Hand-over note: mini camera quadcopter

I visited a brand that sells small flying toys through its own web shop. They want a palm-sized quadcopter with a camera that shows the pilot's view on a phone. Buyers are beginners flying in living rooms and, on calm dry days, in gardens, at 5 to 35 °C. They plan 100,000 a year.

It travels by parcel in a thin box and then gets crashed. Most of their returns are aircraft that arrive cracked or fail after the first hard landing. They gave us these loads:
- 14 N upward on one corner, for a hard landing
- 40 N on the back, from a hand or a parcel
- 28 N on the nose, for flying into a wall
- 15 N from pushing in the charging plug

What they need:
- No more than 95 mm square with the rotors turning, and 42 mm tall
- No more than 35 g ready to fly
- Four minutes of flight on a charge
- A live picture of 640 x 480 at 20 frames a second or more, out to 12 m
- Control out to 25 m on the 2.4 GHz band
- A rotor caught in hair or carpet cuts out within 0.1 s
- The pilot can tell front from rear in a dim room
- The owner can change a broken propeller at home without tools
- The battery can't be reached without a tool

Charging is from the USB lead they already pack: 5 V, ending in a two-pin plug of 1.25 mm pitch. The aircraft must accept that plug as it is, and charge the battery safely from plain 5 V.

Everything else is open.

---

**What the crashes and the lift ask for**

I aim for 25 g, but walls that fill reliably in the mould bring my estimate to 28.7 g, so I size lift and crash loads on that. The 14 N landing is then 50 times the weight (14 ÷ 0.28) and the 28 N wall hit 100 times. Each rotor lifts 7.2 g in hover and needs a good margin above that to climb and steer.

**Rotor size inside 95 mm**

Four fixed rotors steer by speed alone, so there are no hinges to break. Diagonal pairs turn the same way; otherwise the aircraft couldn't yaw without tilting.

A geared 55 mm propeller is efficient, but two side by side already take 110 mm. Direct drive avoids the gears too. With 8 mm between tips, 43 mm propellers would just fit. At equal thrust, though, torque grows with diameter, so they would ask 13% more from small motors. I choose 38 mm propellers on a 46 mm square: 46 + 38 = 84 mm overall.

**Motor against propeller**

I estimate 12.7 g of thrust per propeller at 40,000 rpm for 0.47 mN m. Hover then takes 40,000 × √(7.2 ÷ 12.7) = 30,100 rpm and 0.47 × 7.2 ÷ 12.7 = 0.27 mN m. A 6 x 15 mm coreless brushed motor gives 0.4 mN m continuously and 0.8 at peak.

On a 3.7 V cell I expect 39,000 rpm at full throttle, which is 4 × 12.7 × (39 ÷ 40)² = 48 g, or 1.7 times the weight, before the arms' drag in the downwash. That takes 0.45 mN m, and a full cell pushes it higher. Both are above the continuous rating, so full throttle is for short climbs. All four axes are alike except for hand. Each shaft runs in two sintered bushes.

**Pods that are motor mount and leg at once**

Separate legs under the body would add parts and leave the motors hanging in the open. Instead each arm ends in an upright pod: motor above, leg below. Four ribs in the sleeve grip the can with 0.08 mm of interference over 5.6 mm. A shoulder at the neck takes the thrust, and ledges 0.2 mm under the can stop it in a hard landing. Windows in the sleeve and slots in the leg let the downwash cool the can.

A soft TPE foot snaps into each leg and holds the belly 3.1 mm off the floor.

**Splitting the body level, not lengthwise**

A lengthwise split would need side cores for the upright motor bores. A level split at 18.3 mm, where the arms are widest, lets both halves leave their moulds straight up and down. Body, arms and pods become two ABS mouldings with 0.95 mm walls. At 100,000 a year injection moulding is the clear process. It asks for draft, here 0.8°, and for no undercuts. The mould steel therefore reaches through the sleeve windows, leg slots and latch eyes, and neither shell needs a slide.

Four screws sit about 17 mm from the centre, which leaves the pods free to gape nearly 16 mm further out. A sprung loop on each lower collar hooks a lug on the upper one. Its legs are free for 4.3 mm and bend 0.31 mm: 1.5 × 0.91 × 0.31 ÷ 4.3² = 2.3% strain. That suits a few openings, not daily use.

The landing load bends an arm about 13 mm from the pod's axis, where it leaves the body: 14 × 13 = 180 N mm. The upper half of the arm alone has a section modulus of about 6.6 mm³, so it sees 27 MPa, against roughly 40 for ABS at yield.

**A nose that takes a knock**

A tilting camera would put a hinge where the crashes land, so the lens is fixed. Its barrel sits 0.1 mm behind the rim of a domed nose. The nose has a grooved rim trapped between the shells, and its ring bears on their end face. That face leans away by 0.8° for draft, so contact begins near the parting; on a quarter of the 80 mm², 28 N still makes only 1.4 MPa. The blades usually touch first and bend. The nose then takes that load from a table leg or a corner; a flat wall meets the pods instead, which stand about 4 mm ahead of the nose. The tail cap is held the same way. The groove costs two slides in each of these moulds but saves all fasteners.

**Battery in the belly, behind screws**

A slide-out pack would be handy, but it could be reached without a tool. The 200 mAh lithium-polymer cell therefore lies inside, under the middle of the aircraft, in a walled bay with 0.5 mm of play on each side. Foam holds it above and below. The end walls are tied to the screw towers, since the cell presses on them with 100 × 5.4 g, or 5.3 N, in the 28 N crash.

Hover should draw about 1.8 A: 0.2 Ah ÷ 1.8 A = 6.7 minutes to empty. A sudden speed change of all four motors may reach 6.4 A, and the cell gives 7 A.

**Two boards and the charging plug**

One board for everything would crowd the radio, the motor switches and the camera together. The flight board lies just above the parting, notched round the four screw posts and clamped when the shells close. It carries the motor switches, sensors, charger, power switch and charging socket. Plug force goes through the board's edge into the two front posts: 7.5 N each shears about 6 mm², some 1.2 MPa.

The Wi-Fi board hangs under the back on two screws, with air on both faces. Frames of 25 kB at 25 a second make 5 Mbit/s. Each radio has its own 31 mm wire antenna, a quarter wave at 2.4 GHz. A current shunt lets the controller cut a blocked rotor, within 50 ms by design.

**Wires that never come outside**

Motor leads leave the can downward, turn up through a slot in the leg's inner side and run along the hollow arm. Each joins a lamp's leads in one four-way plug rated at 2 A, against a 1.5 A motor peak. Blue lamps in front and red ones behind shine down through the arms. Three wires link the boards, and a folded flat cable serves the camera.

**Bought parts**

Motors, camera, cell, lamps, connectors, switch and screws are bought. Shells, caps, feet and polypropylene propellers are moulded; film and foam are die-cut.

**Building and opening it**

The upper shell lies on its back. In go the Wi-Fi board, the nose with its camera, and the flight board with its tail cap. Motors, arm plugs and lamps follow. The cell stands on end while it is plugged in, then folds down onto its pads. The lower shell, with feet and foam fitted, clicks on and is screwed. The propellers are pressed on last, so an owner can pull one off by hand. For repair, the four screws and four latches open the body; two more screws free the Wi-Fi board.

**Check against the brief**

- *Size:* met without propeller guards, 84 mm square against 95 and 37.4 mm tall against 42; to be checked again with them.
- *Mass:* 28.7 g estimated, without guards; to be weighed.
- *Flight time:* 6.7 minutes of hover on paper; four minutes of real flying to be tested.
- *Picture:* 640 x 480 at 25 frames a second by design; rate and 12 m range to be tested.
- *Control to 25 m:* to be tested.
- *Landing, 14 N:* 27 MPa in the arm; leg and latches to be tested.
- *Back, 40 N:* 10 N a leg if shared evenly, less than the landing. A push 10 mm toward the nose already puts 40 × 33 ÷ 46 ÷ 2 = 14 N on each front leg, and one toward a corner loads a single leg more, so the arms have to be worked out for that; an off-centre push and the crown, stiffened by two arches, to be tested. A flat parcel meets the propeller hubs first, 4 mm above the back, and puts about 10 N on each motor shaft; that is to be tested too.
- *Nose, 28 N:* low bearing pressure; the dome, and the pods against a flat wall, to be tested.
- *Plug, 15 N:* low shear in the posts; their bending and the solder joints to be tested.
- *Rotor cut-out:* 50 ms intended; to be tested.
- *Front from rear:* blue lamps in front, red behind; they shine down, so how well they show from above is to be tested.
- *Propeller change:* no tool needed; grip after several changes to be tested.
- *Battery:* met, behind four screws.
- *Charging lead:* the socket matches in pins and pitch, and a charger is on board; the plug's fit and safe charging to be tested.
- *5 to 35 °C:* to be tested. The Wi-Fi board may run 35 to 50 K above the air, which is the weak spot on a hot day: up to 85 °C has to be compared with its parts' limits, and the board needs a heat spreader if it passes them.

Two more weaknesses stay open. The motors exceed their continuous rating at full throttle, so their heating has to be worked out and the controller must limit how long that lasts. The cell has little current to spare when all four motors speed up together; the controller must soften such changes, or the cell must give more.

The propellers are still unguarded in the model, and that I can't accept: at 40,000 rpm their tips move at 80 m/s and can cut skin or injure an eye. Before release for moulds or sale they need guards that keep within 95 mm and 35 g, with lift, flight time and crash loads worked out again and tested.

Rings at the height of the blades would meet a flat wall first, about 16 mm above the middle of the arms. With 14 N on each front ring that makes 14 × 16 = 224 N mm, against 180 in the landing, so the arms have to be worked out along with the guards. The rings would also stand above the back and take part of the 40 N push.

design.py (build123d, millimetres) builds the pieces and their assembly, and ends with product, the parts list, where each made piece names the folder of its shop programs. Its other words: bodies: what moves as one, the first standing still; joins: how the copies of a body hold; joints: a tree, each at 0 in the pose drawn; holds_by: the pair that keeps a setting, or hand, or load; stops: copies that meet at the end of a range; cables: drawn only; order: each copy with the way it comes from, and how far; show: about six seconds of the product at work; yearly: how many are made in a year; spec: the ratings, loads, sizes and flows of such a product; turn: leaves its place by turning; drives: what moves each axis; balances: it walks, flies, swims or balances. Part 1 of 2:

FILE: design.py
"""Palm-sized camera quadcopter. The nose points to -y; the shells are drawn with z from the floor."""

import math
from functools import cache

from build123d import *


# ---------------------------------------------------------------- rotor square
SPACING = 46
POD_AT = SPACING / math.sqrt(2)
ROTORS = {"front left": -45, "front right": -135, "rear right": 135, "rear left": 45}  # heading of each arm
ARMS = tuple(ROTORS.values())
SENSES = (-1, 1, -1, 1)  # from above, -1 is clockwise; diagonal pairs turn alike, or it could not yaw
BLADE_ANGLES = (40, -40, 40, -40)

# ---------------------------------------------------------------- shells
SPLIT = 18.3  # parting of the shells, and axis of nose and tail
WALL, RIB = 0.95, 0.9
DRAFT = 0.8
PLAY = 0.15  # between moulded pieces, which stray by 0.1
HALF_LENGTH, HALF_WIDTH, BACK, BELLY = 20, 14, 15.1, 15.2
WAIST = 11.5  # the body is straight this far each way
NOSE_R, TAIL_R = 11.6, 10.5
LIP = 1.6  # the end walls reach in this far, into the grooves of nose and tail
LEAD_IN, CRUSH = 0.3, 0.05  # chamfer where mouldings meet, and how far a crush rib is flattened
KEY_H, KEY_OUT = 1, 0.85  # two keys on the parting keep nose and tail level
ARM_ROOT, ARM_W, ARM_UP, ARM_DOWN, ARM_BLEND, COLLAR_BLEND = 12, 4.1, 4.3, 3.6, 1, 0.5
COLLAR_R, COLLAR_LOW, COLLAR_TOP, COLLAR_BORE = 5.3, 13.5, 22.9, 4.25
SLEEVE_R, SLEEVE_TOP, SLEEVE_BORE = 4.5, 28.1, 3.5
NECK_R, NECK_LOW, NECK_TIP_R, NECK_TOP, NECK_BORE = 3.3, 28.7, 2.95, 32.3, 2.25
WINDOW_W, WINDOW_LOW, WINDOW_CORNER = 2, 24, 0.4
LEG_LOW, LEG_TIP_R, LEG_END = 5.7, 2.9, 3.6
SLOT_W, SLOT_TOP = 1.7, 9.1
LOOP_BAR, LOOP_TOP, LOOP_R, LOOP_W, LOOP_OPENING = 19.5, 21.3, 6.8, 6.8, 3.7
LOOP_ROOT, LOOP_INNER, LOOP_FILLET = 15.2, 5.5, 0.4  # the loop's legs are free for 4.3, so that their 0.3 of travel strains them by 2.3%
LUG_R, LUG_W = 5.95, 3.3  # the lug stands out no further than the loop can bend
DUCT_REACH, DUCT_W, DUCT_LOW = 7.5, 4.2, 13.8  # wire duct under each arm
WIRE_SLOT_W, WIRE_SLOT_LOW = 2.4, 10.6
POSTS = [(x * 7.5, y * 15.2) for x in (1, -1) for y in (1, -1)]
POST_D, PILOT_D, PILOT_DEPTH, BRACE_LOW = 3, 1.1, 5.5, 28
TOWER_D, WELL_D, SCREW_SEAT = 4.8, 2.9, SPLIT - 1
VENT_W, VENT_L, VENT_PITCH, VENTS = 1.4, 8, 3, 6  # air comes in under the belly and leaves by the tail
ARCH_Y, ARCH_LOW, LEDGE = 4.5, 29.5, 2
FENCE_L, FENCE_TOP, STOP_L, STOP_TOPS = 4, 11.5, 8.5, (11.5, 10.3)  # the cell's bay; the leads pass over its rear wall

# ---------------------------------------------------------------- nose and tail, with y from the middle of the body
FLANGE, GROOVE_BACK = 0.9, HALF_LENGTH - WALL - 2 * PLAY
DOME_R, DOME_Y, DOME_CURVE = 10.4, 21.3, 16
BEZEL_R, BEZEL_FOOT, BEZEL_Y, EYE_D = 5.1, 24.3, 25.4, 6.4
EAR_SPAN, EAR_W = 15, 1.5
TAIL_FLAT_R, TAIL_Y = 6.4, 22.7
TAIL_VENTS = [(4.4, 10.5), (6.7, 6), (-5.4, 9)]  # height from the axis, and length

# ---------------------------------------------------------------- drives
MOTOR_D, MOTOR_L, MOTOR_TOP = 6, 15, 27.5  # 0615 coreless motor
SHAFT_D, SHAFT_OUT = 0.8, 5
CAN_WALL, TUBE_D, BUSH_D, BUSH_L, MAGNET_END, CAP_H = 0.3, 1.9, 1.5, 1.3, 10.6, 1.2
MOTOR_GRIP, GRIP_L = 0.08, 5.6  # interference and length of the can's seat in the sleeve's ribs
PROP_D, CHORD, ROOT_CHORD, WIDEST, BLADE_Z = 38, 6.3, 3.2, 11.5, 6.7
BLADE_T, LEADING_R, TRAILING_R = 0.85, 0.3, 0.18  # thick enough for the mould to fill
HUB_D, HUB_H, HUB_LOW, HUB_BORE = 3.3, 9.4, 28, 0.75
FOOT_R, FOOT_STEM, FOOT_TOP = 2.65, 3.2, 8.6

# ---------------------------------------------------------------- electrics
PCB, WIFI_PCB, BOARD_PLAY = 0.8, 0.6, 0.25
BOARD_Z, BOARD_W, BOARD_END_W, BOARD_END = 18.7, 24, 20, 17.55
BOARD_CORNER, BOARD_NOTCH = 0.8, POST_D / 2 + BOARD_PLAY - 0.05
TONGUE_W, TONGUE_END, TIP_W, TIP_END = 2 * (POSTS[0][0] - BOARD_NOTCH), 21.4, 9.2, 22.45  # the tongue's tip carries the charge socket through the tail's wall
WIFI_Z, WIFI_L, WIFI_W = 27.2, 26, 19  # WIFI_Z is its bare back; the parts hang below
WIFI_POSTS, SCREW_HOLE = [(-3.5, -ARCH_Y), (3.5, 10.5)], 1.6
CELL_W, CELL_L, CELL_H, TERRACE, CELL_Z, FILM = 20, 22.5, 8, 2.5, 6.8, 0.125  # CELL_L takes in the terrace
CELL_PLAY = 0.5  # on each side: pouches vary by 0.5
POUCH_Y = -TERRACE / 2
PAD, PAD_L, PAD_X = 5, 6.4, 7.2  # the pads are squeezed by 1.1 between board and cell; they seal nothing
BED, BED_W, BED_L, BED_AT = 3, 14, 5.5, 7  # and the two strips under the cell by 0.25 to 0.85
SENSOR_Y, SENSOR_D, SENSOR_WINDOW, SENSOR_TAPE, SENSOR_FOAM = -12.5, 10, 4, 1.5, 1.5
CUT_CORNER = 0.8
CAMERA_W, CAMERA_SEAT, CAMERA_BACK = 8, 21.2, 18.5
LAMP_AT, LAMP_D, LAMP_SEAT, LAMP_FLANGE, LAMP_PITCH = 23, 3, SPLIT, 0.8, 2.54  # T-1 lamp with a short dome
LAMP_FLANGE_D, LAMP_GRIP = 3.8, 0.08
SH_MOUTH, SH_H, SH_PLUG_OUT = 2.6, 2.9, 2  # JST SH, 1.0 pitch
EZ_W, EZ_BACK, EZ_FRONT, EZ_H, EZ_PITCH = 6.6, 2, 2.5, 1.55, 1.2  # Molex Pico-EZmate, four ways
ARM_SOCKET_AT, LINK_X, LINK_Y, WIFI_LINK_Y, FLEX_Y = 10.4, 2.6, 10, 9.5, -8.9
CELL_SOCKET_Y, CELL_SOCKET_H, CELL_PLUG_END = 2.2, 3.2, 6
CHARGE_Y, CHARGE_H = 20.05, 3.4  # its mouth is flush with the tail
SWITCH_Y, SWITCH_TRAVEL = 20, 1.5
SWITCH_PINS, SWITCH_PEGS, PEG_HOLE = (-2.25, 0.75, 2.25), [(-1.5, -0.33), (1.5, -0.33)], 0.9  # MSK-12C02
WIRE, MOTOR_WIRE, CELL_WIRE, PLUG_GRIP = 0.5, 0.6, 1, 0.04
CELL_LEAD_X, CELL_LEAD_Z = 3.3, 11.1

UP = (Align.CENTER, Align.CENTER, Align.MIN)
DOWN = (Align.CENTER, Align.CENTER, Align.MAX)
SLOPE = math.tan(math.radians(DRAFT))
PODS = [Rot(0, 0, heading) * Pos(POD_AT, 0) for heading in ARMS]  # x points outward


# ================================================================ shapes that the pieces share
def turned(points, axis=Axis.Z, angle=360):
    """A solid of revolution from (radius, height) points; a part turn lies evenly about +x."""
    with BuildPart() as part:
        with BuildSketch(Plane.XZ.rotated((0, 0, -angle / 2 % 180 - 180 * (angle < 360))) if axis == Axis.Z else Plane.XY):
            Polygon(*points, align=None)
        revolve(axis=axis, revolution_arc=angle)
    return part.part


def rib(at, length, width, start, end, turn=0):
    """A drafted block that has the given size at its free end, z = start, and grows toward its root, z = end."""
    grow = 2 * SLOPE * abs(end - start)
    with BuildPart() as part:
        with BuildSketch(Plane(origin=(*at, end), x_dir=(1, 0, 0), z_dir=(0, 0, start - end))):
            Rectangle(length + grow, width + grow, rotation=turn)
        extrude(amount=abs(end - start), taper=DRAFT)
    return part.part


def slot(at, length, width, start, end):
    """A drafted block along x whose free end has round corners."""
    with BuildPart() as part:
        add(rib(at, length, width, start, end))
        fillet(part.faces().sort_by(Axis.Z)[0 if start < end else -1].edges().filter_by(Axis.X), WINDOW_CORNER)
    return part.part


def prism(plane, points, length):
    """An outline on a plane, drawn out evenly to both sides."""
    with BuildPart() as part:
        with BuildSketch(plane):
            Polygon(*points, align=None)
        extrude(amount=length / 2, both=True)
    return part.part


def mirrored(half):
    """A whole outline from its right half."""
    return half + [(-u, v) for u, v in reversed(half)]


def girth(y, full, power, inset):
    """Half a size of the body at y: full along the waist, falling to the round of nose or tail."""
    def outside(at):
        end = NOSE_R if at < 0 else TAIL_R
        return full - (full - end) * (max(abs(at) - WAIST, 0) / (HALF_LENGTH - WAIST)) ** power
    return outside(y) - inset * math.hypot(1, (outside(y + 0.05) - outside(y - 0.05)) / 0.1)


def hull_section(y, side, inset):
    """Half a section of the body: a round back, or a full belly with flat flanks. Flanks and ends lean in from the parting."""
    wide, high = girth(y, HALF_WIDTH, 2.5, inset), girth(y, BACK if side > 0 else BELLY, 2, inset)
    fullness = 2 + (0.2 if side > 0 else 1.35) * (1 - (max(abs(y) - WAIST, 0) / (HALF_LENGTH - WAIST)) ** 2)
    lean, points = SLOPE * y / (HALF_LENGTH - inset), []
    for k in range(13):
        c, s = math.cos(math.pi * k / 12), math.sin(math.pi * k / 12) * (k < 12)
        r = (abs(c) ** fullness + s ** fullness) ** (-1 / fullness)
        points.append(Vector((wide - 0.02 * high * r * s) * r * c, y - lean * high * r * s, SPLIT + side * high * r * s))
    ways = [Vector(-0.02, -lean * way, side * way) * (high * math.pi / 12) for way in (1, -1)]
    crown = Edge.make_spline(points, ways, parameters=list(range(13)), scale=False)
    return Face(Wire([crown, Edge.make_line(points[-1], points[0])]))


@cache
def hull(side, inset=0):
    """The back (side 1) or belly (side -1) of the body, solid, inset from the skin."""
    sections = [hull_section((HALF_LENGTH - inset) * (k / 8 - 1), side, inset) for k in range(17)]
    with BuildPart() as part:
        loft(sections)
    return part.part


@cache
def arm(side, inset=0, end=POD_AT):
    """The top or bottom half of an arm along +x, solid."""
    with BuildPart() as part:
        with BuildSketch(Plane.YZ.offset(ARM_ROOT)):
            with Locations((0, SPLIT)):
                Ellipse(ARM_W - inset, (ARM_UP if side > 0 else ARM_DOWN) - inset)
                Rectangle(12, 6, align=(Align.CENTER, Align.MAX if side > 0 else Align.MIN), mode=Mode.SUBTRACT)
        extrude(amount=end - ARM_ROOT)
    return part.part


def round_arms(part):
    return [Rot(0, 0, heading) * part for heading in ARMS]


def at_pods(part):
    return [pod * part for pod in PODS]


def end_openings(radius_less, length):
    """The round mouths for nose and tail, from the inside of the body outward."""
    inner = HALF_LENGTH - 2
    return [Pos(0, 0, SPLIT) * turned([(0, way * inner), (r - radius_less, way * inner), (r - radius_less, way * (inner + length)), (0, way * (inner + length))], Axis.Y)
            for way, r in ((-1, NOSE_R), (1, TAIL_R))]


def key_seats(side):
    """The ends of the lips are let in for the keys, and chamfered to find the grooves"""
    roof, land = SPLIT + side * KEY_H / 2, WALL / 2 - LEAD_IN
    half = [(land, roof), (WALL / 2 + 0.1, roof + side * (LEAD_IN + 0.1)), (WALL / 2 + 0.1, SPLIT - side)]
    return [Pos(0, way * (HALF_LENGTH - WALL / 2)) * prism(Plane.YZ, mirrored(half), 2 * (r - LIP + KEY_OUT)) for way, r in ((-1, NOSE_R), (1, TAIL_R))]


def blended_arm(side):
    """Half an arm, whose end flows into the collar."""
    with BuildPart() as part:
        add(arm(side))
        add(Pos(POD_AT, 0) * turned([(0, SPLIT), (COLLAR_R - 0.06, SPLIT), (COLLAR_R - 0.26, SPLIT + side * 6), (0, SPLIT + side * 6)]))
        fillet([e for e in part.edges().filter_by(GeomType.BSPLINE) if abs(e.center().Z - SPLIT) > 1], COLLAR_BLEND)
        with Locations((0, 0, SPLIT)):
            Box(2 * POD_AT - COLLAR_R, 3 * ARM_W, 2 * (COLLAR_TOP - SPLIT - 0.2), mode=Mode.INTERSECT)
    return part.part


@cache
def bare_shell(side):
    """Half the body with its four arms, blended at their roots and hollowed."""
    with BuildPart() as part:
        add(hull(side))
        add(round_arms(blended_arm(side)))
        roots = [e for e in part.edges().filter_by(GeomType.BSPLINE) if abs(e.center().Z - SPLIT) > 1 and 6 < abs(e.center().Y) < HALF_LENGTH - 1 and abs(e.center().X) < HALF_WIDTH + 0.1]
        fillet(roots, ARM_BLEND)
        add(hull(side, WALL), mode=Mode.SUBTRACT)
        add(round_arms(arm(side, WALL, POD_AT - COLLAR_R + 0.2)), mode=Mode.SUBTRACT)
        add(end_openings(LIP, 3), mode=Mode.SUBTRACT)
        add(key_seats(side), mode=Mode.SUBTRACT)
    return part.part


def motor_ribs(profile, root):
    """Four ribs between the openings of a pod, from their outline (radius, z); they thicken toward z = root."""
    with BuildPart() as part:
        with BuildSketch(Plane.XZ):
            Polygon(*profile, align=None)
        extrude(amount=RIB, both=True)
        add(rib((COLLAR_R / 2, 0), COLLAR_R + 1, RIB, SPLIT, root), mode=Mode.INTERSECT)
    return [Rot(0, 0, 45 + 90 * k) * part.part for k in range(4)]


# ================================================================ upper shell
@cache
def sleeve_windows():
    return [Rot(0, 0, 90 * k) * slot((NECK_R + 1.45, 0), 3, WINDOW_W, WINDOW_LOW, NECK_LOW + 2) for k in range(4)]


@cache
def upper_pod():
    """Upper collar, sleeve and neck, solid, with the lug that the loop hooks over."""
    lean = 0.1
    with BuildPart() as pod:
        with BuildSketch(Plane.XZ) as outline:
            Polygon((0, SPLIT), (COLLAR_R, SPLIT), (COLLAR_R - lean, COLLAR_TOP), (SLEEVE_R, COLLAR_TOP), (SLEEVE_R - 0.13, SLEEVE_TOP),
                    (NECK_R, NECK_LOW), (NECK_TIP_R, NECK_TOP), (0, NECK_TOP), align=None)
            fillet([v for v in outline.vertices() if v.X > SLEEVE_R + 0.1 and v.Y > SPLIT + 1], 0.35)
            fillet([v for v in outline.vertices() if SLEEVE_TOP - 0.1 < v.Y < NECK_LOW + 0.1], 0.7)
            fillet(outline.vertices().group_by(Axis.Y)[-1].sort_by(Axis.X)[-1], 0.2)
        revolve(axis=Axis.Z)
        lug = turned([(COLLAR_R - 0.3, SPLIT), (COLLAR_R + 0.1, SPLIT), (LUG_R, LOOP_BAR - 0.45), (LUG_R, LOOP_BAR - PLAY), (COLLAR_R - 0.3, LOOP_BAR - PLAY)], angle=60)
        add(lug & rib((COLLAR_R, 0), 4, LUG_W, SPLIT - 1, LOOP_TOP))
    return pod.part


@cache
def upper_pod_room():
    """The motor's room: ribs grip the can, and the neck's shoulder takes its thrust"""
    grip = (MOTOR_D - MOTOR_GRIP) / 2
    with BuildPart() as room:
        add(turned([(0, SPLIT), (COLLAR_BORE, SPLIT), (COLLAR_BORE - 0.15, COLLAR_TOP - 1), (SLEEVE_BORE + 0.05, COLLAR_TOP - 1), (SLEEVE_BORE - 0.1, MOTOR_TOP),
                    (NECK_BORE + 0.15, MOTOR_TOP), (NECK_BORE, NECK_TOP), (0, NECK_TOP)]))
        add(motor_ribs([(grip + 0.5, SPLIT), (COLLAR_R, SPLIT), (COLLAR_R, MOTOR_TOP), (grip - 0.2, MOTOR_TOP), (grip - 0.2, MOTOR_TOP - GRIP_L + 1),
                        (grip + 0.1, MOTOR_TOP - GRIP_L - 0.5)], MOTOR_TOP), mode=Mode.SUBTRACT)
        add(turned([(0, SPLIT), (grip, SPLIT), (grip, MOTOR_TOP), (0, MOTOR_TOP)]))
        add(rib((-COLLAR_R + 0.6, 0), 2.2, WIRE_SLOT_W, SPLIT + 2.8, SPLIT))
        add(sleeve_windows())
    return room.part


@cache
def upper_fittings():
    """Screw posts with shoulders for the flight board, and braces between them. Two arches stiffen the back; the Wi-Fi board is screwed
    against their ledges, with air on both its faces"""
    crown, side, end = SPLIT + BACK, WIFI_W / 2 + BOARD_PLAY, WIFI_L / 2 + BOARD_PLAY
    with BuildPart() as part:
        add([rib((0, way * ARCH_Y), 2 * HALF_WIDTH, RIB, WIFI_Z - 1.6, crown) for way in (1, -1)])
        add(prism(Plane.XZ, mirrored([(side + 0.8, WIFI_Z - 2), (side + 0.02, WIFI_Z - 0.6), (side, WIFI_Z), (side - LEDGE, WIFI_Z), (side - LEDGE - 1.5, ARCH_LOW)]), WIFI_L), mode=Mode.SUBTRACT)
        for at in POSTS:
            add(Pos(at) * turned([(0, SPLIT), (POST_D / 2 - 0.2, SPLIT), (POST_D / 2, SPLIT + 0.2), (POST_D / 2 + SLOPE * BACK, crown), (0, crown)]))
            add(rib((at[0] - math.copysign(TOWER_D / 4, at[0]), at[1]), TOWER_D / 2, RIB + 0.1, BOARD_Z + PCB, crown))
        add([Pos(at) * turned([(0, WIFI_Z), (POST_D / 2, WIFI_Z), (POST_D / 2 + SLOPE * (crown - WIFI_Z), crown), (0, crown)]) for at in WIFI_POSTS])
        add([rib((0, way * POSTS[0][1]), 2 * POSTS[0][0], RIB, BRACE_LOW, crown) for way in (1, -1)])
        guide = prism(Plane.YZ, [(end + 0.5, WIFI_Z - 1), (POSTS[0][1] - 0.1, WIFI_Z - 1), (POSTS[0][1], crown), (end - 0.08, crown), (end, WIFI_Z - 0.4)], 2)
        guide &= rib((0, end), RIB, 6, WIFI_Z - 1, crown)
        add([Rot(0, 0, turn) * Pos(0.5, 0) * guide for turn in (0, 180)])
        add(hull(1, WALL / 2), mode=Mode.INTERSECT)
    return part.part


def pilot(depth):
    """For a screw 1.4 that forms its own thread"""
    return turned([(0, 0), (PILOT_D / 2 + 0.15, 0), (PILOT_D / 2 + 0.03, 0.2), (PILOT_D / 2 - 0.07, depth), (0, depth)])


@cache
def lamp_cradle():
    """A rib and two cheeks grip the lamp's flange; the wires pass between them"""
    crown, grip, top = SPLIT + ARM_UP, (LAMP_FLANGE_D - LAMP_GRIP) / 2, LAMP_SEAT + LAMP_FLANGE
    with BuildPart() as cradle:
        add(rib((LAMP_AT, 0), LAMP_FLANGE_D + 2.2, RIB + 0.1, SPLIT, crown))
        add([rib((LAMP_AT, way * (grip + 0.9)), RIB + 0.1, 2, SPLIT, crown) for way in (1, -1)])
        add(arm(1, WALL / 2), mode=Mode.INTERSECT)
        add(Pos(LAMP_AT, 0) * turned([(0, SPLIT), (grip + 0.2, SPLIT), (grip, SPLIT + 0.25), (grip, top), (0, top)]), mode=Mode.SUBTRACT)
    return cradle.part


@cache
def make_upper_shell():
    with BuildPart() as shell:
        add(bare_shell(1))
        add(at_pods(upper_pod()))
        add(at_pods(upper_pod_room()), mode=Mode.SUBTRACT)
        add(upper_fittings())
        add(round_arms(lamp_cradle()))
        add([Pos(*at, SPLIT) * pilot(PILOT_DEPTH) for at in POSTS], mode=Mode.SUBTRACT)
        add([Pos(*at, WIFI_Z) * pilot(PILOT_DEPTH - WIFI_PCB) for at in WIFI_POSTS], mode=Mode.SUBTRACT)
    return shell.part


# ================================================================ lower shell
@cache
def leg_slots():
    return [Rot(0, 0, turn) * slot((LEG_TIP_R + 1.8, 0), 3, SLOT_W, SLOT_TOP, LEG_END) for turn in (0, 90, -90)]


@cache
def wire_slot():
    """The leads leave the motor downward and climb into the arm here."""
    return rib((-SLEEVE_R + 0.7, 0), 1.6, WIRE_SLOT_W, WIRE_SLOT_LOW, SPLIT)


@cache
def loop_opening():
    """The loop's eye, which runs on down the collar as a shallow flute."""
    flute = turned([(COLLAR_R - 0.25, COLLAR_LOW - 1), (LOOP_R + 1, COLLAR_LOW - 1), (LOOP_R + 1, LOOP_BAR), (COLLAR_R - 0.12, LOOP_BAR)], angle=70)
    return flute & rib((COLLAR_R + 1, 0), 5, LOOP_OPENING, LOOP_BAR, COLLAR_LOW - 1)


@cache
def lower_pod():
    """Lower collar and leg, solid, with the latch loop and the wire duct."""
    with BuildPart() as loop:
        with BuildSketch(Plane.XZ.rotated((0, 0, -45))) as side:
            Polygon((COLLAR_R - 0.3, LOOP_ROOT - 1.3), (LOOP_INNER + RIB, LOOP_ROOT - 0.2), (LOOP_R, LOOP_TOP - 0.6), (LOOP_R - 0.2, LOOP_TOP), (LUG_R, LOOP_TOP),
                    (LOOP_INNER + 0.18, LOOP_TOP - 0.7), (LOOP_INNER, LOOP_ROOT), (COLLAR_R - 0.3, LOOP_ROOT), align=None)
            fillet(side.vertices().sort_by_distance((LOOP_INNER, LOOP_ROOT))[0], LOOP_FILLET)
            fillet(side.vertices().sort_by_distance((LOOP_INNER + RIB, LOOP_ROOT - 0.2))[0], 1)
        revolve(axis=Axis.Z, revolution_arc=90)
        with BuildSketch(Plane.YZ) as front:
            with Locations((0, LOOP_TOP + 0.01)):
                Trapezoid(LOOP_W, 10, 90 - 2 * DRAFT, rotation=180, align=(Align.CENTER, Align.MIN))
            fillet(front.vertices(), 1.1)
        extrude(amount=LOOP_R + 1, mode=Mode.INTERSECT)
    with BuildPart() as duct:
        add(rib((-DUCT_REACH + 2, 0), 4, DUCT_W, DUCT_LOW, SPLIT - 2.4))
        fillet(duct.faces().sort_by(Axis.Z)[0].edges().filter_by(Axis.X), 0.6)
    with BuildPart() as pod:
        with BuildSketch(Plane.XZ) as outline:
            Polygon((0, SPLIT), (COLLAR_R, SPLIT), (COLLAR_R - 0.1, COLLAR_LOW), (SLEEVE_R - 0.05, COLLAR_LOW), (SLEEVE_R - 0.23, LEG_LOW),
                    (LEG_TIP_R + 0.15, LEG_END + 0.6), (LEG_TIP_R, LEG_END), (0, LEG_END), align=None)
            fillet([v for v in outline.vertices() if v.X > SLEEVE_R and v.Y < SPLIT - 1], 0.2)
            fillet(outline.vertices().sort_by_distance((SLEEVE_R, LEG_LOW))[0], 0.7)
        revolve(axis=Axis.Z)
        for turn in (26, -26):  # the collar is open behind each leg of the loop, where the core's steel stands
            add(Rot(0, 0, turn) * rib((COLLAR_R - 0.6, 0), 1.6, 1.5, LOOP_ROOT, SPLIT), mode=Mode.SUBTRACT)
        add([loop.part, duct.part])
        add(loop_opening(), mode=Mode.SUBTRACT)
    return pod.part


@cache
def lower_pod_room():
    """Ribs guide the can, ledges stop it in a hard landing, and the foot's stem goes through the floor"""
    guide, ledge, floor, stem = MOTOR_D / 2 + PLAY, MOTOR_TOP - MOTOR_L - 0.2, LEG_END + WALL, FOOT_STEM / 2
    with BuildPart() as room:
        add(Rot(0, 0, 45) * turned([(0, SPLIT), (COLLAR_BORE, SPLIT), (COLLAR_BORE - 0.15, COLLAR_LOW + 1), (SLEEVE_BORE, COLLAR_LOW + 1), (SLEEVE_BORE - 0.21, LEG_LOW + 0.5),
                    (2.2, floor), (stem, floor), (stem, LEG_END + 0.3), (stem + 0.3, LEG_END), (0, LEG_END)]))
        add(motor_ribs([(guide + 0.5, SPLIT), (COLLAR_R, SPLIT), (COLLAR_R, floor), (2.45, floor), (2.6, ledge), (guide, ledge), (guide + 0.07, SPLIT - 1)], floor), mode=Mode.SUBTRACT)
        add(wire_slot())
        add(rib((-DUCT_REACH + WALL + 1.5, 0), 3, WIRE_SLOT_W + 0.1, DUCT_LOW + WALL, SPLIT))
        add(leg_slots())
    return room.part


@cache
def lower_fittings():
    """Screw towers and the cell's bay: flat walls with a lead-in on all four sides. The end walls, which stop the cell in a crash, are tied to the towers"""
    keel = SPLIT - BELLY

    def wall(face, top, length):
        """Its inner face looks toward -y, at y = face."""
        lean = SLOPE * (top - keel)
        outline = [(face - lean / 2, keel), (face + RIB + lean, keel), (face + RIB + 0.05, top), (face + RIB - 0.3, top), (face + lean / 2, top - 1.2)]
        return prism(Plane.YZ, outline, length + 1) & rib((0, face), length, 4, top, keel)

    with BuildPart() as part:
        for turn, top in zip((180, 0), STOP_TOPS):
            add(Rot(0, 0, turn) * wall(CELL_L / 2 + CELL_PLAY, top, STOP_L))
            for way in (1, -1):
                start, end = Vector(way * (STOP_L - RIB) / 2, CELL_L / 2 + CELL_PLAY + 0.6), Vector(way * POSTS[0][0], POSTS[0][1])
                middle, span = (start + end) / 2, end - start
                add(Rot(0, 0, turn) * rib((middle.X, middle.Y), span.length, RIB + 0.05, top - 1.3, keel, math.degrees(math.atan2(span.Y, span.X))))
        for way in (1, -1):
            add([Pos(0, POUCH_Y + way * BED_AT) * Rot(0, 0, turn) * wall(CELL_W / 2 + CELL_PLAY, FENCE_TOP, FENCE_L) for turn in (90, -90)])
        tower = turned([(0, keel), (TOWER_D / 2 + SLOPE * BELLY, keel), (TOWER_D / 2, SPLIT), (0, SPLIT)])
        add([Pos(at) * tower for at in POSTS])
        add(hull(-1, WALL / 2), mode=Mode.INTERSECT)
        cup = turned([(POST_D / 2 + PLAY, SPLIT), (TOWER_D / 2, SPLIT), (TOWER_D / 2, BOARD_Z), (POST_D / 2 + PLAY + 0.05, BOARD_Z)])  # takes the post's end
        add([Pos(at) * cup for at in POSTS])
    return part.part


@cache
def make_lower_shell():
    with BuildPart() as lamp_seat:  # stops the flange, should the lamp work loose
        add(rib((LAMP_AT, 0), RIB + 0.2, 2 * ARM_W, LAMP_SEAT - PLAY, SPLIT - ARM_DOWN))
        add(arm(-1, WALL / 2), mode=Mode.INTERSECT)
    with BuildPart() as shell:
        add(bare_shell(-1))
        add(at_pods(lower_pod()))
        add(round_arms(arm(-1, WALL, POD_AT - COLLAR_R - 0.1)), mode=Mode.SUBTRACT)
        add(at_pods(lower_pod_room()), mode=Mode.SUBTRACT)
        add(lower_fittings())
        add(round_arms(lamp_seat.part))
        with PolarLocations(LAMP_AT, 4, start_angle=45):  # the lamps shine down through these
            with Locations((0, 0, SPLIT)):
                Cone(LAMP_D / 2 + PLAY - 0.05, LAMP_D / 2 + PLAY + 0.07, ARM_DOWN + 0.2, align=DOWN, mode=Mode.SUBTRACT)
        well = turned([(0, 0), (WELL_D / 2 + SLOPE * SCREW_SEAT, 0), (WELL_D / 2, SCREW_SEAT), (0.8, SCREW_SEAT), (0.8, SPLIT), (0, SPLIT)])
        add([Pos(at) * well for at in POSTS], mode=Mode.SUBTRACT)
        with BuildSketch(Plane.XY.offset(CELL_Z)):  # vents under the cell
            with Locations((0, POUCH_Y)), GridLocations(VENT_PITCH, 0, VENTS, 1):
                SlotOverall(VENT_L, VENT_W, rotation=90)
        extrude(amount=-CELL_Z, taper=2, mode=Mode.SUBTRACT)
    return shell.part


# ================================================================ nose and tail, about the body's axis
def cap_rim(r, way):
    """From the inside of a cap round its flange and groove to its outer ring, as (radius, y); both edges of the groove are chamfered"""
    neck, front, back = r - LIP - PLAY, HALF_LENGTH, GROOVE_BACK
    points = [(neck - WALL, front + 0.5), (neck - WALL + 0.03, back - WALL), (neck + FLANGE - 0.2, back - WALL), (neck + FLANGE, back - WALL + 0.3),
              (neck + FLANGE, back - LEAD_IN), (neck + FLANGE - LEAD_IN, back), (neck, back), (neck, front), (r - 0.1 - LEAD_IN, front), (r - 0.1, front + LEAD_IN)]
    return [(radius, way * y) for radius, y in points]


def cap_grips(r, way):
    """Two keys across the groove, which the shells nip; four crush ribs on the neck, and two on the flange that draw the ring against the body"""
    neck, middle = r - LIP - PLAY, (HALF_LENGTH + GROOVE_BACK) / 2
    lip = HALF_LENGTH - WALL - SLOPE * (r - LIP)  # the inner face of the lip, where it leans in most
    with BuildPart() as key:
        with Locations((neck + KEY_OUT / 2 - 0.2, way * middle, 0)):
            Box(KEY_OUT + 0.4, WALL + 0.5, KEY_H + CRUSH)
    ridge = Pos(0, way * middle) * prism(Plane.XZ, mirrored([(0.6, neck - 0.2), (0.15, neck + PLAY + CRUSH)]), WALL + 0.5)
    ramp = [(GROOVE_BACK - 0.4, neck - 0.1), (lip + CRUSH, neck - 0.1), (lip + CRUSH, neck + 0.4), (GROOVE_BACK - LEAD_IN, neck + FLANGE - 0.05), (GROOVE_BACK - 0.4, neck + FLANGE - 0.05)]
    wedge = prism(Plane.YZ, [(way * y, z) for y, z in ramp], 1)
    return [Rot(0, turn, 0) * part for turn in (0, 180) for part in (key.part, wedge, Rot(0, 45, 0) * ridge, Rot(0, -45, 0) * ridge)]


@cache
def make_nose():
    rim = cap_rim(NOSE_R, -1)
    with BuildPart() as nose:
        with BuildSketch() as outline:
            with BuildLine():
                Polyline(*rim)
                ThreePointArc(rim[-1], (NOSE_R - 0.45, -HALF_LENGTH - 0.75), (DOME_R + 0.1, -DOME_Y + 0.2))
                Line((DOME_R + 0.1, -DOME_Y + 0.2), (DOME_R, -DOME_Y))
                RadiusArc((DOME_R, -DOME_Y), (BEZEL_R, -BEZEL_FOOT), DOME_CURVE)
                inner = (BEZEL_R - WALL, -BEZEL_FOOT + 0.8)
                Polyline((BEZEL_R, -BEZEL_FOOT), (BEZEL_R - 0.05, -BEZEL_Y + 0.15), (BEZEL_R - 0.2, -BEZEL_Y), (EYE_D / 2, -BEZEL_Y), (EYE_D / 2, -BEZEL_Y + 1),
                         (EYE_D / 2 + 0.3, -BEZEL_Y + 1.3), inner)
                RadiusArc(inner, (rim[0][0], -DOME_Y + 0.1), -DOME_CURVE)
                Line((rim[0][0], -DOME_Y + 0.1), rim[0])
            make_face()
            fillet(outline.vertices().sort_by_distance((BEZEL_R, -BEZEL_FOOT))[0], 0.4)
        revolve(axis=Axis.Y)
        with BuildPart(mode=Mode.PRIVATE) as ears:  # they follow the dome and end round
            with BuildSketch(Plane.XZ.offset(DOME_Y)):
                SlotOverall(EAR_SPAN, EAR_W)
            extrude(amount=BEZEL_Y - DOME_Y)
            add(turned([(BEZEL_R - 0.4, -BEZEL_FOOT + 0.2), (BEZEL_R - 0.4, -BEZEL_Y + 0.1), (EAR_SPAN / 2 - 0.7, -BEZEL_Y + 0.6), (EAR_SPAN / 2 + 0.1, -BEZEL_Y + 1.3),
                        (EAR_SPAN / 2 + 0.1, -BEZEL_FOOT + 1.4)], Axis.Y), mode=Mode.INTERSECT)
        add(ears.part)
        with BuildPart(mode=Mode.PRIVATE) as seat:  # four stepped ribs seat the camera
            with BuildSketch():
                side = CAMERA_W / 2 + PLAY
                Polygon((EYE_D / 2 + 0.3, -BEZEL_Y + 1), (side + 1.4, -BEZEL_FOOT + 0.6), (side + 1.3, -CAMERA_SEAT + 1.2), (side + 0.3, -CAMERA_SEAT + 1.2), (side, -CAMERA_SEAT + 0.8),
                        (side, -CAMERA_SEAT), (EYE_D / 2 + 0.35, -CAMERA_SEAT), align=None)
            extrude(amount=0.6, both=True)
        add([Rot(0, 90 * k, 0) * seat.part for k in range(4)])
        add(cap_grips(NOSE_R, -1))
    return nose.part


@cache
def make_tail_cap():
    """A flattened dome with three vents and one stepped opening for switch, board and charge socket"""
    rim, board = cap_rim(TAIL_R, 1), BOARD_Z - SPLIT
    with BuildPart() as tail:
        with BuildSketch():
            with BuildLine():
                Polyline(*rim, (TAIL_R - 0.3, HALF_LENGTH + 0.7))
                RadiusArc((TAIL_R - 0.3, HALF_LENGTH + 0.7), (TAIL_FLAT_R, TAIL_Y), -DOME_CURVE)
                Polyline((TAIL_FLAT_R, TAIL_Y), (0, TAIL_Y), (0, TAIL_Y - WALL), (TAIL_FLAT_R - 0.3, TAIL_Y - WALL), (rim[0][0], HALF_LENGTH + 1), rim[0])
            make_face()
        revolve(axis=Axis.Y)
        add(cap_grips(TAIL_R, 1))
        edge, bore, start = TONGUE_W / 2 - PLUG_GRIP / 2, rim[0][0] + 0.4, GROOVE_BACK - 0.3  # two ribs grip the edges of the board's tongue
        jaw = prism(Plane.XY, [(edge + 0.5, start), (bore, start), (bore, HALF_LENGTH + 1.3), (TAIL_FLAT_R - 0.3, TAIL_Y - 0.5), (edge, TAIL_Y - 0.5), (edge, start + 0.7)], RIB + 0.1)
        add([Pos(0, 0, board + PCB / 2) * Rot(0, turn, 0) * jaw for turn in (0, 180)])
        with BuildSketch(Plane.XZ.offset(-TAIL_Y)):
            with Locations((0, board + PCB + 1.5)):
                RectangleRounded(SWITCH_TRAVEL + 2.1, 3, 0.3, align=(Align.CENTER, Align.MAX))
            with Locations((0, board + PCB / 2)):
                RectangleRounded(TIP_W + 2 * BOARD_PLAY, PCB + 2 * BOARD_PLAY, 0.2)
            with Locations((0, board - CHARGE_H / 2)):
                RectangleRounded(8.2, CHARGE_H + 2 * BOARD_PLAY, 0.3)  # for the Molex PicoBlade socket 53261-0271, 7.65 across its ears
            for height, length in TAIL_VENTS:
                with Locations((0, height)):
                    SlotOverall(length, VENT_W - 0.1)
        extrude(amount=WALL + 0.7, mode=Mode.SUBTRACT)
    return tail.part


# ================================================================ propellers and feet
def pitch_angle(r):
    return 9 + 21 * math.exp(-(r - 1) / 6.5)


def chord(r):
    if r < WIDEST:
        return CHORD - (CHORD - ROOT_CHORD) * ((WIDEST - r) / WIDEST) ** 1.7
    return CHORD * math.sqrt(1 - ((r - WIDEST) / (PROP_D / 2 + 0.05 - WIDEST)) ** 2)


BLADE_STATIONS = [0.9 + (WIDEST - 0.9) * k / 8 for k in range(8)] + [WIDEST + (PROP_D / 2 - WIDEST) * math.sin(math.radians(80) * k / 8) / math.sin(math.radians(80)) for k in range(9)]


def aerofoil(length, sense):
    """A flat face and an arched back between a round leading edge and a finer trailing one"""
    size = min(1, 0.6 + length / 7)
    nose, tail, crest = LEADING_R * size, TRAILING_R * size, (BLADE_T - (LEADING_R + TRAILING_R) / 2) * size
    front, rear = sense * (length / 2 - nose), -sense * (length / 2 - tail)
    with BuildSketch() as section:
        with BuildLine():
            ThreePointArc((front, -nose), (sense * length / 2, 0), (front, nose))
            ThreePointArc((front, nose), (0, crest), (rear, tail))
            ThreePointArc((rear, tail), (-sense * length / 2, 0), (rear, -tail))
            Line((rear, -tail), (front, -nose))
        make_face()
    return section.sketch


@cache
def propeller(sense):
    """Two twisted blades on a domed hub; sense 1 lifts when it turns anticlockwise: 12.7 g at 40,000 rpm, for 0.47 mN m."""
    sections = [aerofoil(chord(r), sense) for r in BLADE_STATIONS]
    with BuildPart() as blade:
        for r, section in zip(BLADE_STATIONS, sections):
            with BuildSketch(Plane.YZ.offset(r)):
                with Locations(Location((0, BLADE_Z), sense * pitch_angle(r))):
                    add(section)
        loft()
    seat = MOTOR_TOP + SHAFT_OUT - HUB_LOW
    with BuildPart() as prop:
        with BuildSketch(Plane.XZ):
            with BuildLine():
                Polyline((0.8, HUB_H), (0, HUB_H), (0, 0), (HUB_D / 2 - 0.15, 0), (HUB_D / 2, BLADE_Z - 1.2), (HUB_D / 2, BLADE_Z + 1.2))
                TangentArc((HUB_D / 2, BLADE_Z + 1.2), (0.8, HUB_H), tangent=(0, 1))
            make_face()
        revolve(axis=Axis.Z)
        add([blade.part, Rot(0, 0, 180) * blade.part])
        with BuildSketch():  # three flats crush on the 0.8 shaft, and the corners take what they shed
            RegularPolygon(HUB_BORE / 2, 3, major_radius=False, rotation=30)
            Circle(HUB_BORE / 2 + 0.13, mode=Mode.INTERSECT)
        extrude(amount=seat, mode=Mode.SUBTRACT)
        Cone(HUB_BORE / 2 + 0.3, HUB_BORE / 2 - 0.05, 0.45, align=UP, mode=Mode.SUBTRACT)
        with Locations((0, 0, HUB_H)):
            Cylinder(0.55, 3, align=DOWN, mode=Mode.SUBTRACT)
    return prop.part


def make_propeller_cw():
    return propeller(-1)


def make_propeller_ccw():
    return propeller(1)


@cache
def make_foot():
    """A soft ball; its barbed stem snaps through the leg's floor."""
    shoulder, barb = math.sqrt(FOOT_R ** 2 - (LEG_END - FOOT_R) ** 2), LEG_END + WALL
    with BuildPart() as foot:
        with BuildSketch(Plane.XZ):
            with BuildLine():
                TangentArc((0, 0), (shoulder, LEG_END), tangent=(1, 0))
                Polyline((shoulder, LEG_END), (FOOT_STEM / 2, LEG_END), (FOOT_STEM / 2, barb), (FOOT_STEM / 2 + 0.5, barb), (FOOT_STEM / 2 + 0.5, barb + 0.6),
                         (FOOT_STEM / 2 - 0.3, FOOT_TOP), (0, FOOT_TOP), (0, 0))
            make_face()
        revolve(axis=Axis.Z)
    return foot.part


# ================================================================ boards, film and foam
def make_flight_board():
    """Cut away at the arms and notched round the four posts, with a tongue into the tail and two holes for the switch's pegs."""
    x, y = TONGUE_W / 2, POSTS[0][1] - BOARD_NOTCH
    side = [(x, y), (BOARD_END_W / 2, y), (BOARD_END_W / 2, 11.6), (BOARD_W / 2, 9.6)]
    half = [(x, -BOARD_END), *[(u, -v) for u, v in side], *reversed(side), (x, TONGUE_END), (TIP_W / 2, TONGUE_END), (TIP_W / 2, TIP_END)]
    with BuildPart() as board:
        with BuildSketch() as outline:
            Polygon(*mirrored(half), align=None)
            fillet(outline.vertices().filter_by_position(Axis.Y, TONGUE_END - 0.1, TIP_END + 0.1), 0.5)
            corners = outline.vertices().filter_by_position(Axis.Y, -TIP_END, POSTS[0][1]).sort_by(lambda v: math.dist((abs(v.X), abs(v.Y)), (x, y)))
            fillet(corners[4:], BOARD_CORNER)
            fillet(outline.vertices().sort_by(lambda v: math.dist((abs(v.X), abs(v.Y)), (x, y)))[:4], BOARD_NOTCH)
            with Locations([(u, SWITCH_Y - v) for u, v in SWITCH_PEGS]):
                Circle(PEG_HOLE / 2, mode=Mode.SUBTRACT)
        extrude(amount=PCB)
    return board.part


def sheet(width, length, thickness, corner):
    with BuildPart() as part:
        with BuildSketch():
            RectangleRounded(width, length, corner)
        extrude(amount=thickness)
    return part.part


def make_wifi_board():
    with BuildPart() as board:
        with BuildSketch():
            RectangleRounded(WIFI_W, WIFI_L, BOARD_CORNER)
            with Locations([(-x, y) for x, y in WIFI_POSTS]):
                Circle(SCREW_HOLE / 2, mode=Mode.SUBTRACT)
        extrude(amount=WIFI_PCB)
    return board.part


def insulator_outline():
    """It covers the cell, and is notched for the two pads."""
    side, end, waist, notch = CELL_W / 2, CELL_L / 2, PAD_X - PAD / 2 - 0.3, PAD_L / 2 + 0.3
    return mirrored([(side, -end), (side, -notch), (waist, -notch), (waist, notch), (side, notch), (side, end)])


def make_insulator():
    with BuildPart() as film:
        with BuildSketch() as outline:
            Polygon(*insulator_outline(), align=None)
            fillet(outline.vertices(), CUT_CORNER)
        extrude(amount=FILM)
    return film.part


def make_cell_pad():
    return sheet(PAD, PAD_L, PAD, CUT_CORNER)


def make_cell_bed():
    return sheet(BED_W, BED_L, BED, CUT_CORNER)


def make_sensor_tape():
    """A ring of double-sided foam tape. The pressure sensor, 2 x 2.5 and 0.95 high, stands free in its window."""
    with BuildPart() as ring:
        with BuildSketch():
            Circle(SENSOR_D / 2)
            Circle(SENSOR_WINDOW / 2, mode=Mode.SUBTRACT)
        extrude(amount=SENSOR_TAPE)
    return ring.part


def make_sensor_foam():
    """Dry open-cell foam over the window: air passes, draughts and light don't."""
    with BuildPart() as lid:
        Cylinder(SENSOR_D / 2, SENSOR_FOAM, align=UP)
    return lid.part


# ================================================================ bought parts
def make_motor_can():
    """Drawn steel can with its bearing tube; z = 0 is the top face."""
    r = MOTOR_D / 2
    return turned([(BUSH_D / 2, 0), (r - 0.25, 0), (r, -0.25), (r, -MOTOR_L), (r - CAN_WALL, -MOTOR_L), (r - CAN_WALL, -0.4), (TUBE_D / 2, -0.4),
                   (TUBE_D / 2, -MAGNET_END), (BUSH_D / 2, -MAGNET_END)])


def make_motor_magnet():
    return turned([(TUBE_D / 2, -2), (2, -2), (2, -MAGNET_END), (TUBE_D / 2, -MAGNET_END)])


def make_motor_bush():
    return turned([(SHAFT_D / 2 + 0.015, 0), (BUSH_D / 2, 0), (BUSH_D / 2, -BUSH_L), (SHAFT_D / 2 + 0.015, -BUSH_L)])


def make_motor_end_cap():
    """Takes the shaft's end load, and carries the two brushes."""
    with BuildPart() as cap:
        with Locations((0, 0, -MOTOR_L)):
            Cylinder(MOTOR_D / 2 - CAN_WALL, CAP_H, align=UP)
        for way in (1, -1):
            with Locations((way * 1.6, way * 1.1, CAP_H - MOTOR_L)):
                Box(0.8, 0.8, 1.2, align=UP)
            with Locations((way * 0.3, way * 0.85, CAP_H - MOTOR_L + 0.4)):
                Box(2.4, 0.15, 0.6, align=UP)
    return cap.part


def make_motor_rotor():
    """Shaft, commutator and the cup winding that turns between magnet and can."""
    end, floor = CAP_H - MOTOR_L + 0.02, -MAGNET_END - 0.2
    return turned([(0, SHAFT_OUT), (SHAFT_D / 2 - 0.1, SHAFT_OUT), (SHAFT_D / 2, SHAFT_OUT - 0.2), (SHAFT_D / 2, floor), (2.15, floor), (2.15, -1), (2.5, -1), (2.5, floor - 1),
                   (0.75, floor - 1), (0.75, end + 0.25), (SHAFT_D / 2, end + 0.25), (SHAFT_D / 2 - 0.1, end), (0, end)])


def make_camera():
    """Sensor base and lens barrel with its dished front, placed as in the nose."""
    barrel, front = EYE_D / 2 - 0.1, -BEZEL_Y + 0.1
    with BuildPart() as camera:
        with BuildSketch(Plane.XZ.offset(CAMERA_BACK)):
            RectangleRounded(CAMERA_W, CAMERA_W, 0.5)
        extrude(amount=CAMERA_SEAT - CAMERA_BACK)
        add(turned([(0, -CAMERA_SEAT), (barrel, -CAMERA_SEAT), (barrel, front), (barrel - 0.3, front), (1.5, front + 0.6), (1.5, front + 1.4), (0, front + 1.4)], Axis.Y))
    return camera.part


def make_camera_lens():
    back = -BEZEL_Y + 1.5
    with BuildPart() as lens:
        with BuildSketch():
            with BuildLine():
                Polyline((0, back - 1.3), (0, back), (1.5, back), (1.5, back - 0.8))
                TangentArc((0, back - 1.3), (1.5, back - 0.8), tangent=(1, 0))
            make_face()
        revolve(axis=Axis.Y)
    return lens.part


def make_cell():
    """Pouch cell; the terrace across its rear holds the protection circuit"""
    with BuildPart() as cell:
        with Locations((0, POUCH_Y, 0)):
            Box(CELL_W, CELL_L - TERRACE, CELL_H, align=UP)
        fillet(cell.edges().filter_by(Axis.Y), 1)
        with Locations((0, (CELL_L - TERRACE) / 2, 0.5)):
            Box(CELL_W - 1, TERRACE, CELL_H - 2, align=UP)
    return cell.part

def make_lamp():
    """Short T-1 lamp, dome down, its legs bent toward the body; z = 0 is the flange's seat."""
    with BuildPart() as lamp:
        Cylinder(LAMP_D / 2, 2.9, align=DOWN)
        fillet(lamp.edges().sort_by(Axis.Z)[0], 1.3)
        Cylinder(LAMP_FLANGE_D / 2, LAMP_FLANGE, align=UP)
        with GridLocations(0, LAMP_PITCH, 1, 2):
            Box(0.4, 0.4, LAMP_FLANGE + 0.6, align=UP)
            with Locations((0, 0, LAMP_FLANGE + 0.4)):
                Box(2.4, 0.4, 0.4, align=(Align.MAX, Align.CENTER, Align.CENTER))
    return lamp.part


def socket(width, depth, height, mouth, ways, pitch):
    """A side-entry socket on z = 0, open toward -y, with a key rib and solder tails."""
    with BuildPart() as part:
        with Locations((0, depth / 2 - mouth, 0)):
            Box(width, depth, height, align=UP)
        add(plug_nose(width, depth, height, mouth), mode=Mode.SUBTRACT)
        with Locations((0, depth - mouth + 0.4, 0)), GridLocations(pitch, 0, ways, 1):
            Box(0.3 * pitch, 0.8, 0.2, align=UP)
    return part.part


def plug_nose(width, depth, height, mouth, tight=0):
    with BuildPart() as part:
        with BuildSketch(Plane.XZ.offset(mouth)):
            with Locations((0, height / 2)):
                Rectangle(width - 1 + tight, height - 1)
            with Locations((0, 0.5)):
                Rectangle(0.6, 0.6, mode=Mode.SUBTRACT)  # key
        extrude(amount=1.2 - depth)
    return part.part


def plug(width, depth, height, mouth, out):
    with BuildPart() as part:
        add(plug_nose(width, depth, height, mouth, PLUG_GRIP))
        with Locations((0, -mouth - out / 2, height / 2)):
            Box(width - 0.6, out, height - 0.4)
    return part.part


def make_link_socket():
    return socket(5, 4.25, SH_H, SH_MOUTH, 3, 1)


def make_link_plug():
    return plug(5, 4.25, SH_H, SH_MOUTH, SH_PLUG_OUT)


def arm_plug_outline(tight=0):
    """Its neck, where the wires leave toward -y, keys it."""
    side, neck = EZ_W / 2 - 0.45 + tight / 2, 2 * EZ_PITCH - 0.15
    return mirrored([(neck, -EZ_FRONT), (neck, 0.6 - EZ_FRONT), (side, 0.6 - EZ_FRONT), (side, EZ_BACK - 0.45)])


def make_arm_socket():
    """A low tray on z = 0; its plug is pressed in from above."""
    with BuildPart() as part:
        with Locations((0, (EZ_BACK - EZ_FRONT) / 2, 0)):
            Box(EZ_W, EZ_BACK + EZ_FRONT, EZ_H - 0.15, align=UP)
        with BuildSketch(Plane.XY.offset(0.3)):
            Polygon(*arm_plug_outline(), align=None)
        extrude(amount=EZ_H, mode=Mode.SUBTRACT)
        with Locations((0, EZ_BACK, 0)), GridLocations(EZ_PITCH, 0, 4, 1):
            Box(0.3, 0.4, 0.15, align=UP)
    return part.part


def make_arm_plug():
    with BuildPart() as part:
        with BuildSketch(Plane.XY.offset(0.3)):
            Polygon(*arm_plug_outline(PLUG_GRIP), align=None)
        extrude(amount=EZ_H - 0.3)
    return part.part


def make_cell_socket():
    return socket(5.4, 6, CELL_SOCKET_H, 3, 2, 2)  # BT2.0


def make_cell_plug():
    return plug(5.4, 6, CELL_SOCKET_H, 3, CELL_PLUG_END - 3)


def make_charge_socket():
    with BuildPart() as part:
        add(socket(4.25, 4.2, CHARGE_H, 2.6, 2, 1.25))  # Molex PicoBlade, 1.25 pitch
        with Locations((0, -0.5, 0)), GridLocations(5.9, 0, 2, 1):
            Box(1.75, 2.2, 2.6, align=UP)  # ears, soldered down
    return part.part


def make_flex_socket():
    with BuildPart() as part:  # 24 ways at 0.5 pitch
        with Locations((0, -1.55, 0)):
            Box(17.4, 4.4, 2, align=UP)
        with Locations((0, -3.75, 1)):
            Box(12.6, 4, 0.4, mode=Mode.SUBTRACT)
    return part.part


def make_switch():
    with BuildPart() as case:
        with Locations((0, -0.3, 0)):
            Box(6.7, 2.6, 1.5, align=UP)
        with Locations((0, -0.6, 0.75)):
            Box(3.1 + SWITCH_TRAVEL, 1, 1, mode=Mode.SUBTRACT)
        with Locations((0, -1.4, 0.75)):
            Box(1.5 + SWITCH_TRAVEL, 1, 1, mode=Mode.SUBTRACT)
        with Locations([(x, 1.4, 0) for x in SWITCH_PINS]):
            Box(0.4, 0.8, 0.2, align=UP)
        with Locations(SWITCH_PEGS):
            Cylinder(0.375, 0.5, align=DOWN)
    return case.part


def make_switch_knob():
    with BuildPart() as knob:
        with Locations((0, -0.6, 0.75)):
            Box(3.1, 0.92, 0.92)
        with Locations((0, -2.2, 0.75)):
            Box(1.3, 2.8, 0.92)
    return knob.part


def make_screw():
    """Pan-head screw 1.4 x 5 for plastics."""
    with BuildPart() as screw:
        add(turned([(0, -5), (0.15, -5), (0.7, -3.9), (0.7, 0), (1.35, 0), (1.35, 0.65), (0.95, 1.15), (0, 1.15)]))
        with Locations((0, 0, 1.15)):
            for turn in (0, 90):
                Box(1.5, 0.35, 0.7, rotation=(0, 0, turn), align=DOWN, mode=Mode.SUBTRACT)
    return screw.part


# ================================================================ places
OVER = Rot(0, 180, 0)  # hangs a part under a board
REARWARD = Rot(0, 0, 180)
MOTORS = [pod * Pos(0, 0, MOTOR_TOP) for pod in PODS]
PROPS = [Location((pod.position.X, pod.position.Y, HUB_LOW), angle) for pod, angle in zip(PODS, BLADE_ANGLES)]
LAMPS = [Rot(0, 0, heading) * Pos(LAMP_AT, 0, LAMP_SEAT) for heading in ARMS]
ARM_SOCKETS = [Rot(0, 0, heading) * Pos(ARM_SOCKET_AT, 0, BOARD_Z) * Rot(0, 0, 90) * OVER for heading in ARMS]
LINK_SOCKETS = [Pos(LINK_X, LINK_Y, BOARD_Z + PCB) * REARWARD, Pos(-LINK_X, WIFI_LINK_Y, WIFI_Z - WIFI_PCB) * REARWARD * OVER]
CELL_SOCKET = Pos(0, CELL_SOCKET_Y, BOARD_Z) * REARWARD * OVER
SWITCH = Pos(0, SWITCH_Y, BOARD_Z + PCB) * REARWARD
AXIS = Pos(0, 0, SPLIT)
SCREWS = [Pos(x, y, SCREW_SEAT) * OVER for x, y in POSTS] + [Pos(x, y, WIFI_Z - WIFI_PCB) * OVER for x, y in WIFI_POSTS]
ANTENNA_PAD, WIFI_ANTENNA_PAD = (4, -16.3), (-7.6, 7)

if __name__ == "__main__":
    can, magnet, bush, end_cap, rotor = make_motor_can(), make_motor_magnet(), make_motor_bush(), make_motor_end_cap(), make_motor_rotor()
    lamp, screw, cell_pad, cell_bed = make_lamp(), make_screw(), make_cell_pad(), make_cell_bed()
    arm_socket, arm_plug, link_socket, link_plug = make_arm_socket(), make_arm_plug(), make_link_socket(), make_link_plug()
    assembly = Compound(children=[
        Location((0, 0, 0)) * make_upper_shell(),  # Upper shell-1
        Location((0, 0, 0)) * make_lower_shell(),  # Lower shell-1
        AXIS * make_nose(),  # Nose-1
        AXIS * make_tail_cap(),  # Tail cap-1
        *[pod * make_foot() for pod in PODS],  # Foot
        *[place * make_propeller_cw() for place in PROPS[0::2]],  # Propeller CW
        *[place * make_propeller_ccw() for place in PROPS[1::2]],  # Propeller CCW
        *[place * can for place in MOTORS],  # Motor can
        *[place * magnet for place in MOTORS],  # Motor magnet
        *[place * Pos(0, 0, z) * bush for z in (0, BUSH_L - MAGNET_END) for place in MOTORS],  # Motor bush
        *[place * end_cap for place in MOTORS],  # Motor end cap
        *[place * rotor for place in MOTORS],  # Motor rotor
        AXIS * make_camera(),  # Camera-1
        AXIS * make_camera_lens(),  # Camera lens-1
        Location((0, 0, BOARD_Z)) * make_flight_board(),  # Flight board-1
        Location((0, 0, WIFI_Z)) * OVER * make_wifi_board(),  # Wi-Fi board-1
        Location((0, 0, CELL_Z)) * make_cell(),  # Cell-1
        Location((0, 0, CELL_Z + CELL_H)) * make_insulator(),  # Insulator-1
        *[Location((way * PAD_X, 0, BOARD_Z - PAD)) * cell_pad for way in (1, -1)],  # Cell pad
        *[Location((0, POUCH_Y + way * BED_AT, SPLIT - BELLY + WALL)) * cell_bed for way in (1, -1)],  # Cell bed
        Location((0, SENSOR_Y, BOARD_Z - SENSOR_TAPE)) * make_sensor_tape(),  # Sensor tape-1
        Location((0, SENSOR_Y, BOARD_Z - SENSOR_TAPE - SENSOR_FOAM)) * make_sensor_foam(),  # Sensor foam-1
        *[place * lamp for place in LAMPS[:2]],  # Blue lamp
        *[place * lamp for place in LAMPS[2:]],  # Red lamp
        *[place * arm_socket for place in ARM_SOCKETS],  # Arm socket
        *[place * arm_plug for place in ARM_SOCKETS],  # Arm plug
        *[place * link_socket for place in LINK_SOCKETS],  # Link socket
        *[place * link_plug for place in LINK_SOCKETS],  # Link plug
        CELL_SOCKET * make_cell_socket(),  # Cell socket-1
        CELL_SOCKET * make_cell_plug(),  # Cell plug-1
        Location((0, CHARGE_Y, BOARD_Z)) * REARWARD * OVER * make_charge_socket(),  # Charge socket-1
        Location((0, FLEX_Y, WIFI_Z - WIFI_PCB)) * OVER * make_flex_socket(),  # Flex socket-1
        SWITCH * make_switch(),  # Power switch-1
        Location((SWITCH_TRAVEL / 2, 0, 0)) * SWITCH * make_switch_knob(),  # Switch knob-1
        *[place * screw for place in SCREWS],  # Screw
    ])


# ================================================================ wiring
def lead(d, colour, corners, place=Location()):
    """A wire along straight runs, with bends of a little over three diameters at the corners."""
    points = [(place * Pos(p)).position for p in corners]
    ways = [(b - a).normalized() for a, b in zip(points, points[1:])]
    stations = [(points[0], ways[0])]
    for corner, before, after in zip(points[1:], ways, ways[1:]):
        back = 3.2 * d * math.tan(math.radians(before.get_angle(after)) / 2)
        stations += [(corner - before * back, before), (corner + after * back, after)]
    stations.append((points[-1], ways[-1]))
    stations = [s for s, earlier in zip(stations, [None] + stations) if not earlier or (s[0] - earlier[0]).length > 0.15]
    return {"d": d, "finish": f"{colour} plastic", "through": [["frame", [round(v, 2) for v in p], [round(v, 3) for v in way]] for p, way in stations]}


def arm_leads(heading, sense):
    """A motor's pair, AWG 28, and a lamp's pair, to the arm's plug. The lamp's sag, so that it can be pressed in last, or lifted, with the plug in place."""
    plug_end, level, turn = ARM_SOCKET_AT + EZ_FRONT, BOARD_Z - 0.9, Rot(0, 0, heading)
    cap, climb, high, leg, bend = MOTOR_TOP - MOTOR_L, POD_AT - 3.75, SPLIT + 2.1, LAMP_SEAT + LAMP_FLANGE + 0.4, 3.3 * MOTOR_WIRE
    leads = []
    for way, colour in zip((1, -1), ("red", "blue") if sense < 0 else ("white", "black")):
        y, pin = way * 0.85, way * EZ_PITCH / 2
        leads.append(lead(MOTOR_WIRE, colour, [(climb + 2 * bend, y, cap), (climb + 2 * bend, y, cap - bend), (climb, y, cap - bend), (climb, y, high), (LAMP_AT - 3.3, y, high),
                                               (plug_end + 2.6, pin, level), (plug_end, pin, level)], turn))
    for way, colour in ((1, "red"), (-1, "black")):
        y, pin = way * LAMP_PITCH / 2, way * 1.5 * EZ_PITCH
        leads.append(lead(WIRE, colour, [(LAMP_AT - 2.4, y, leg), (LAMP_AT - 3.7, y, leg), (plug_end + 3.1, y, level - 3.1), (plug_end + 1, pin, level), (plug_end, pin, level)], turn))
    return leads
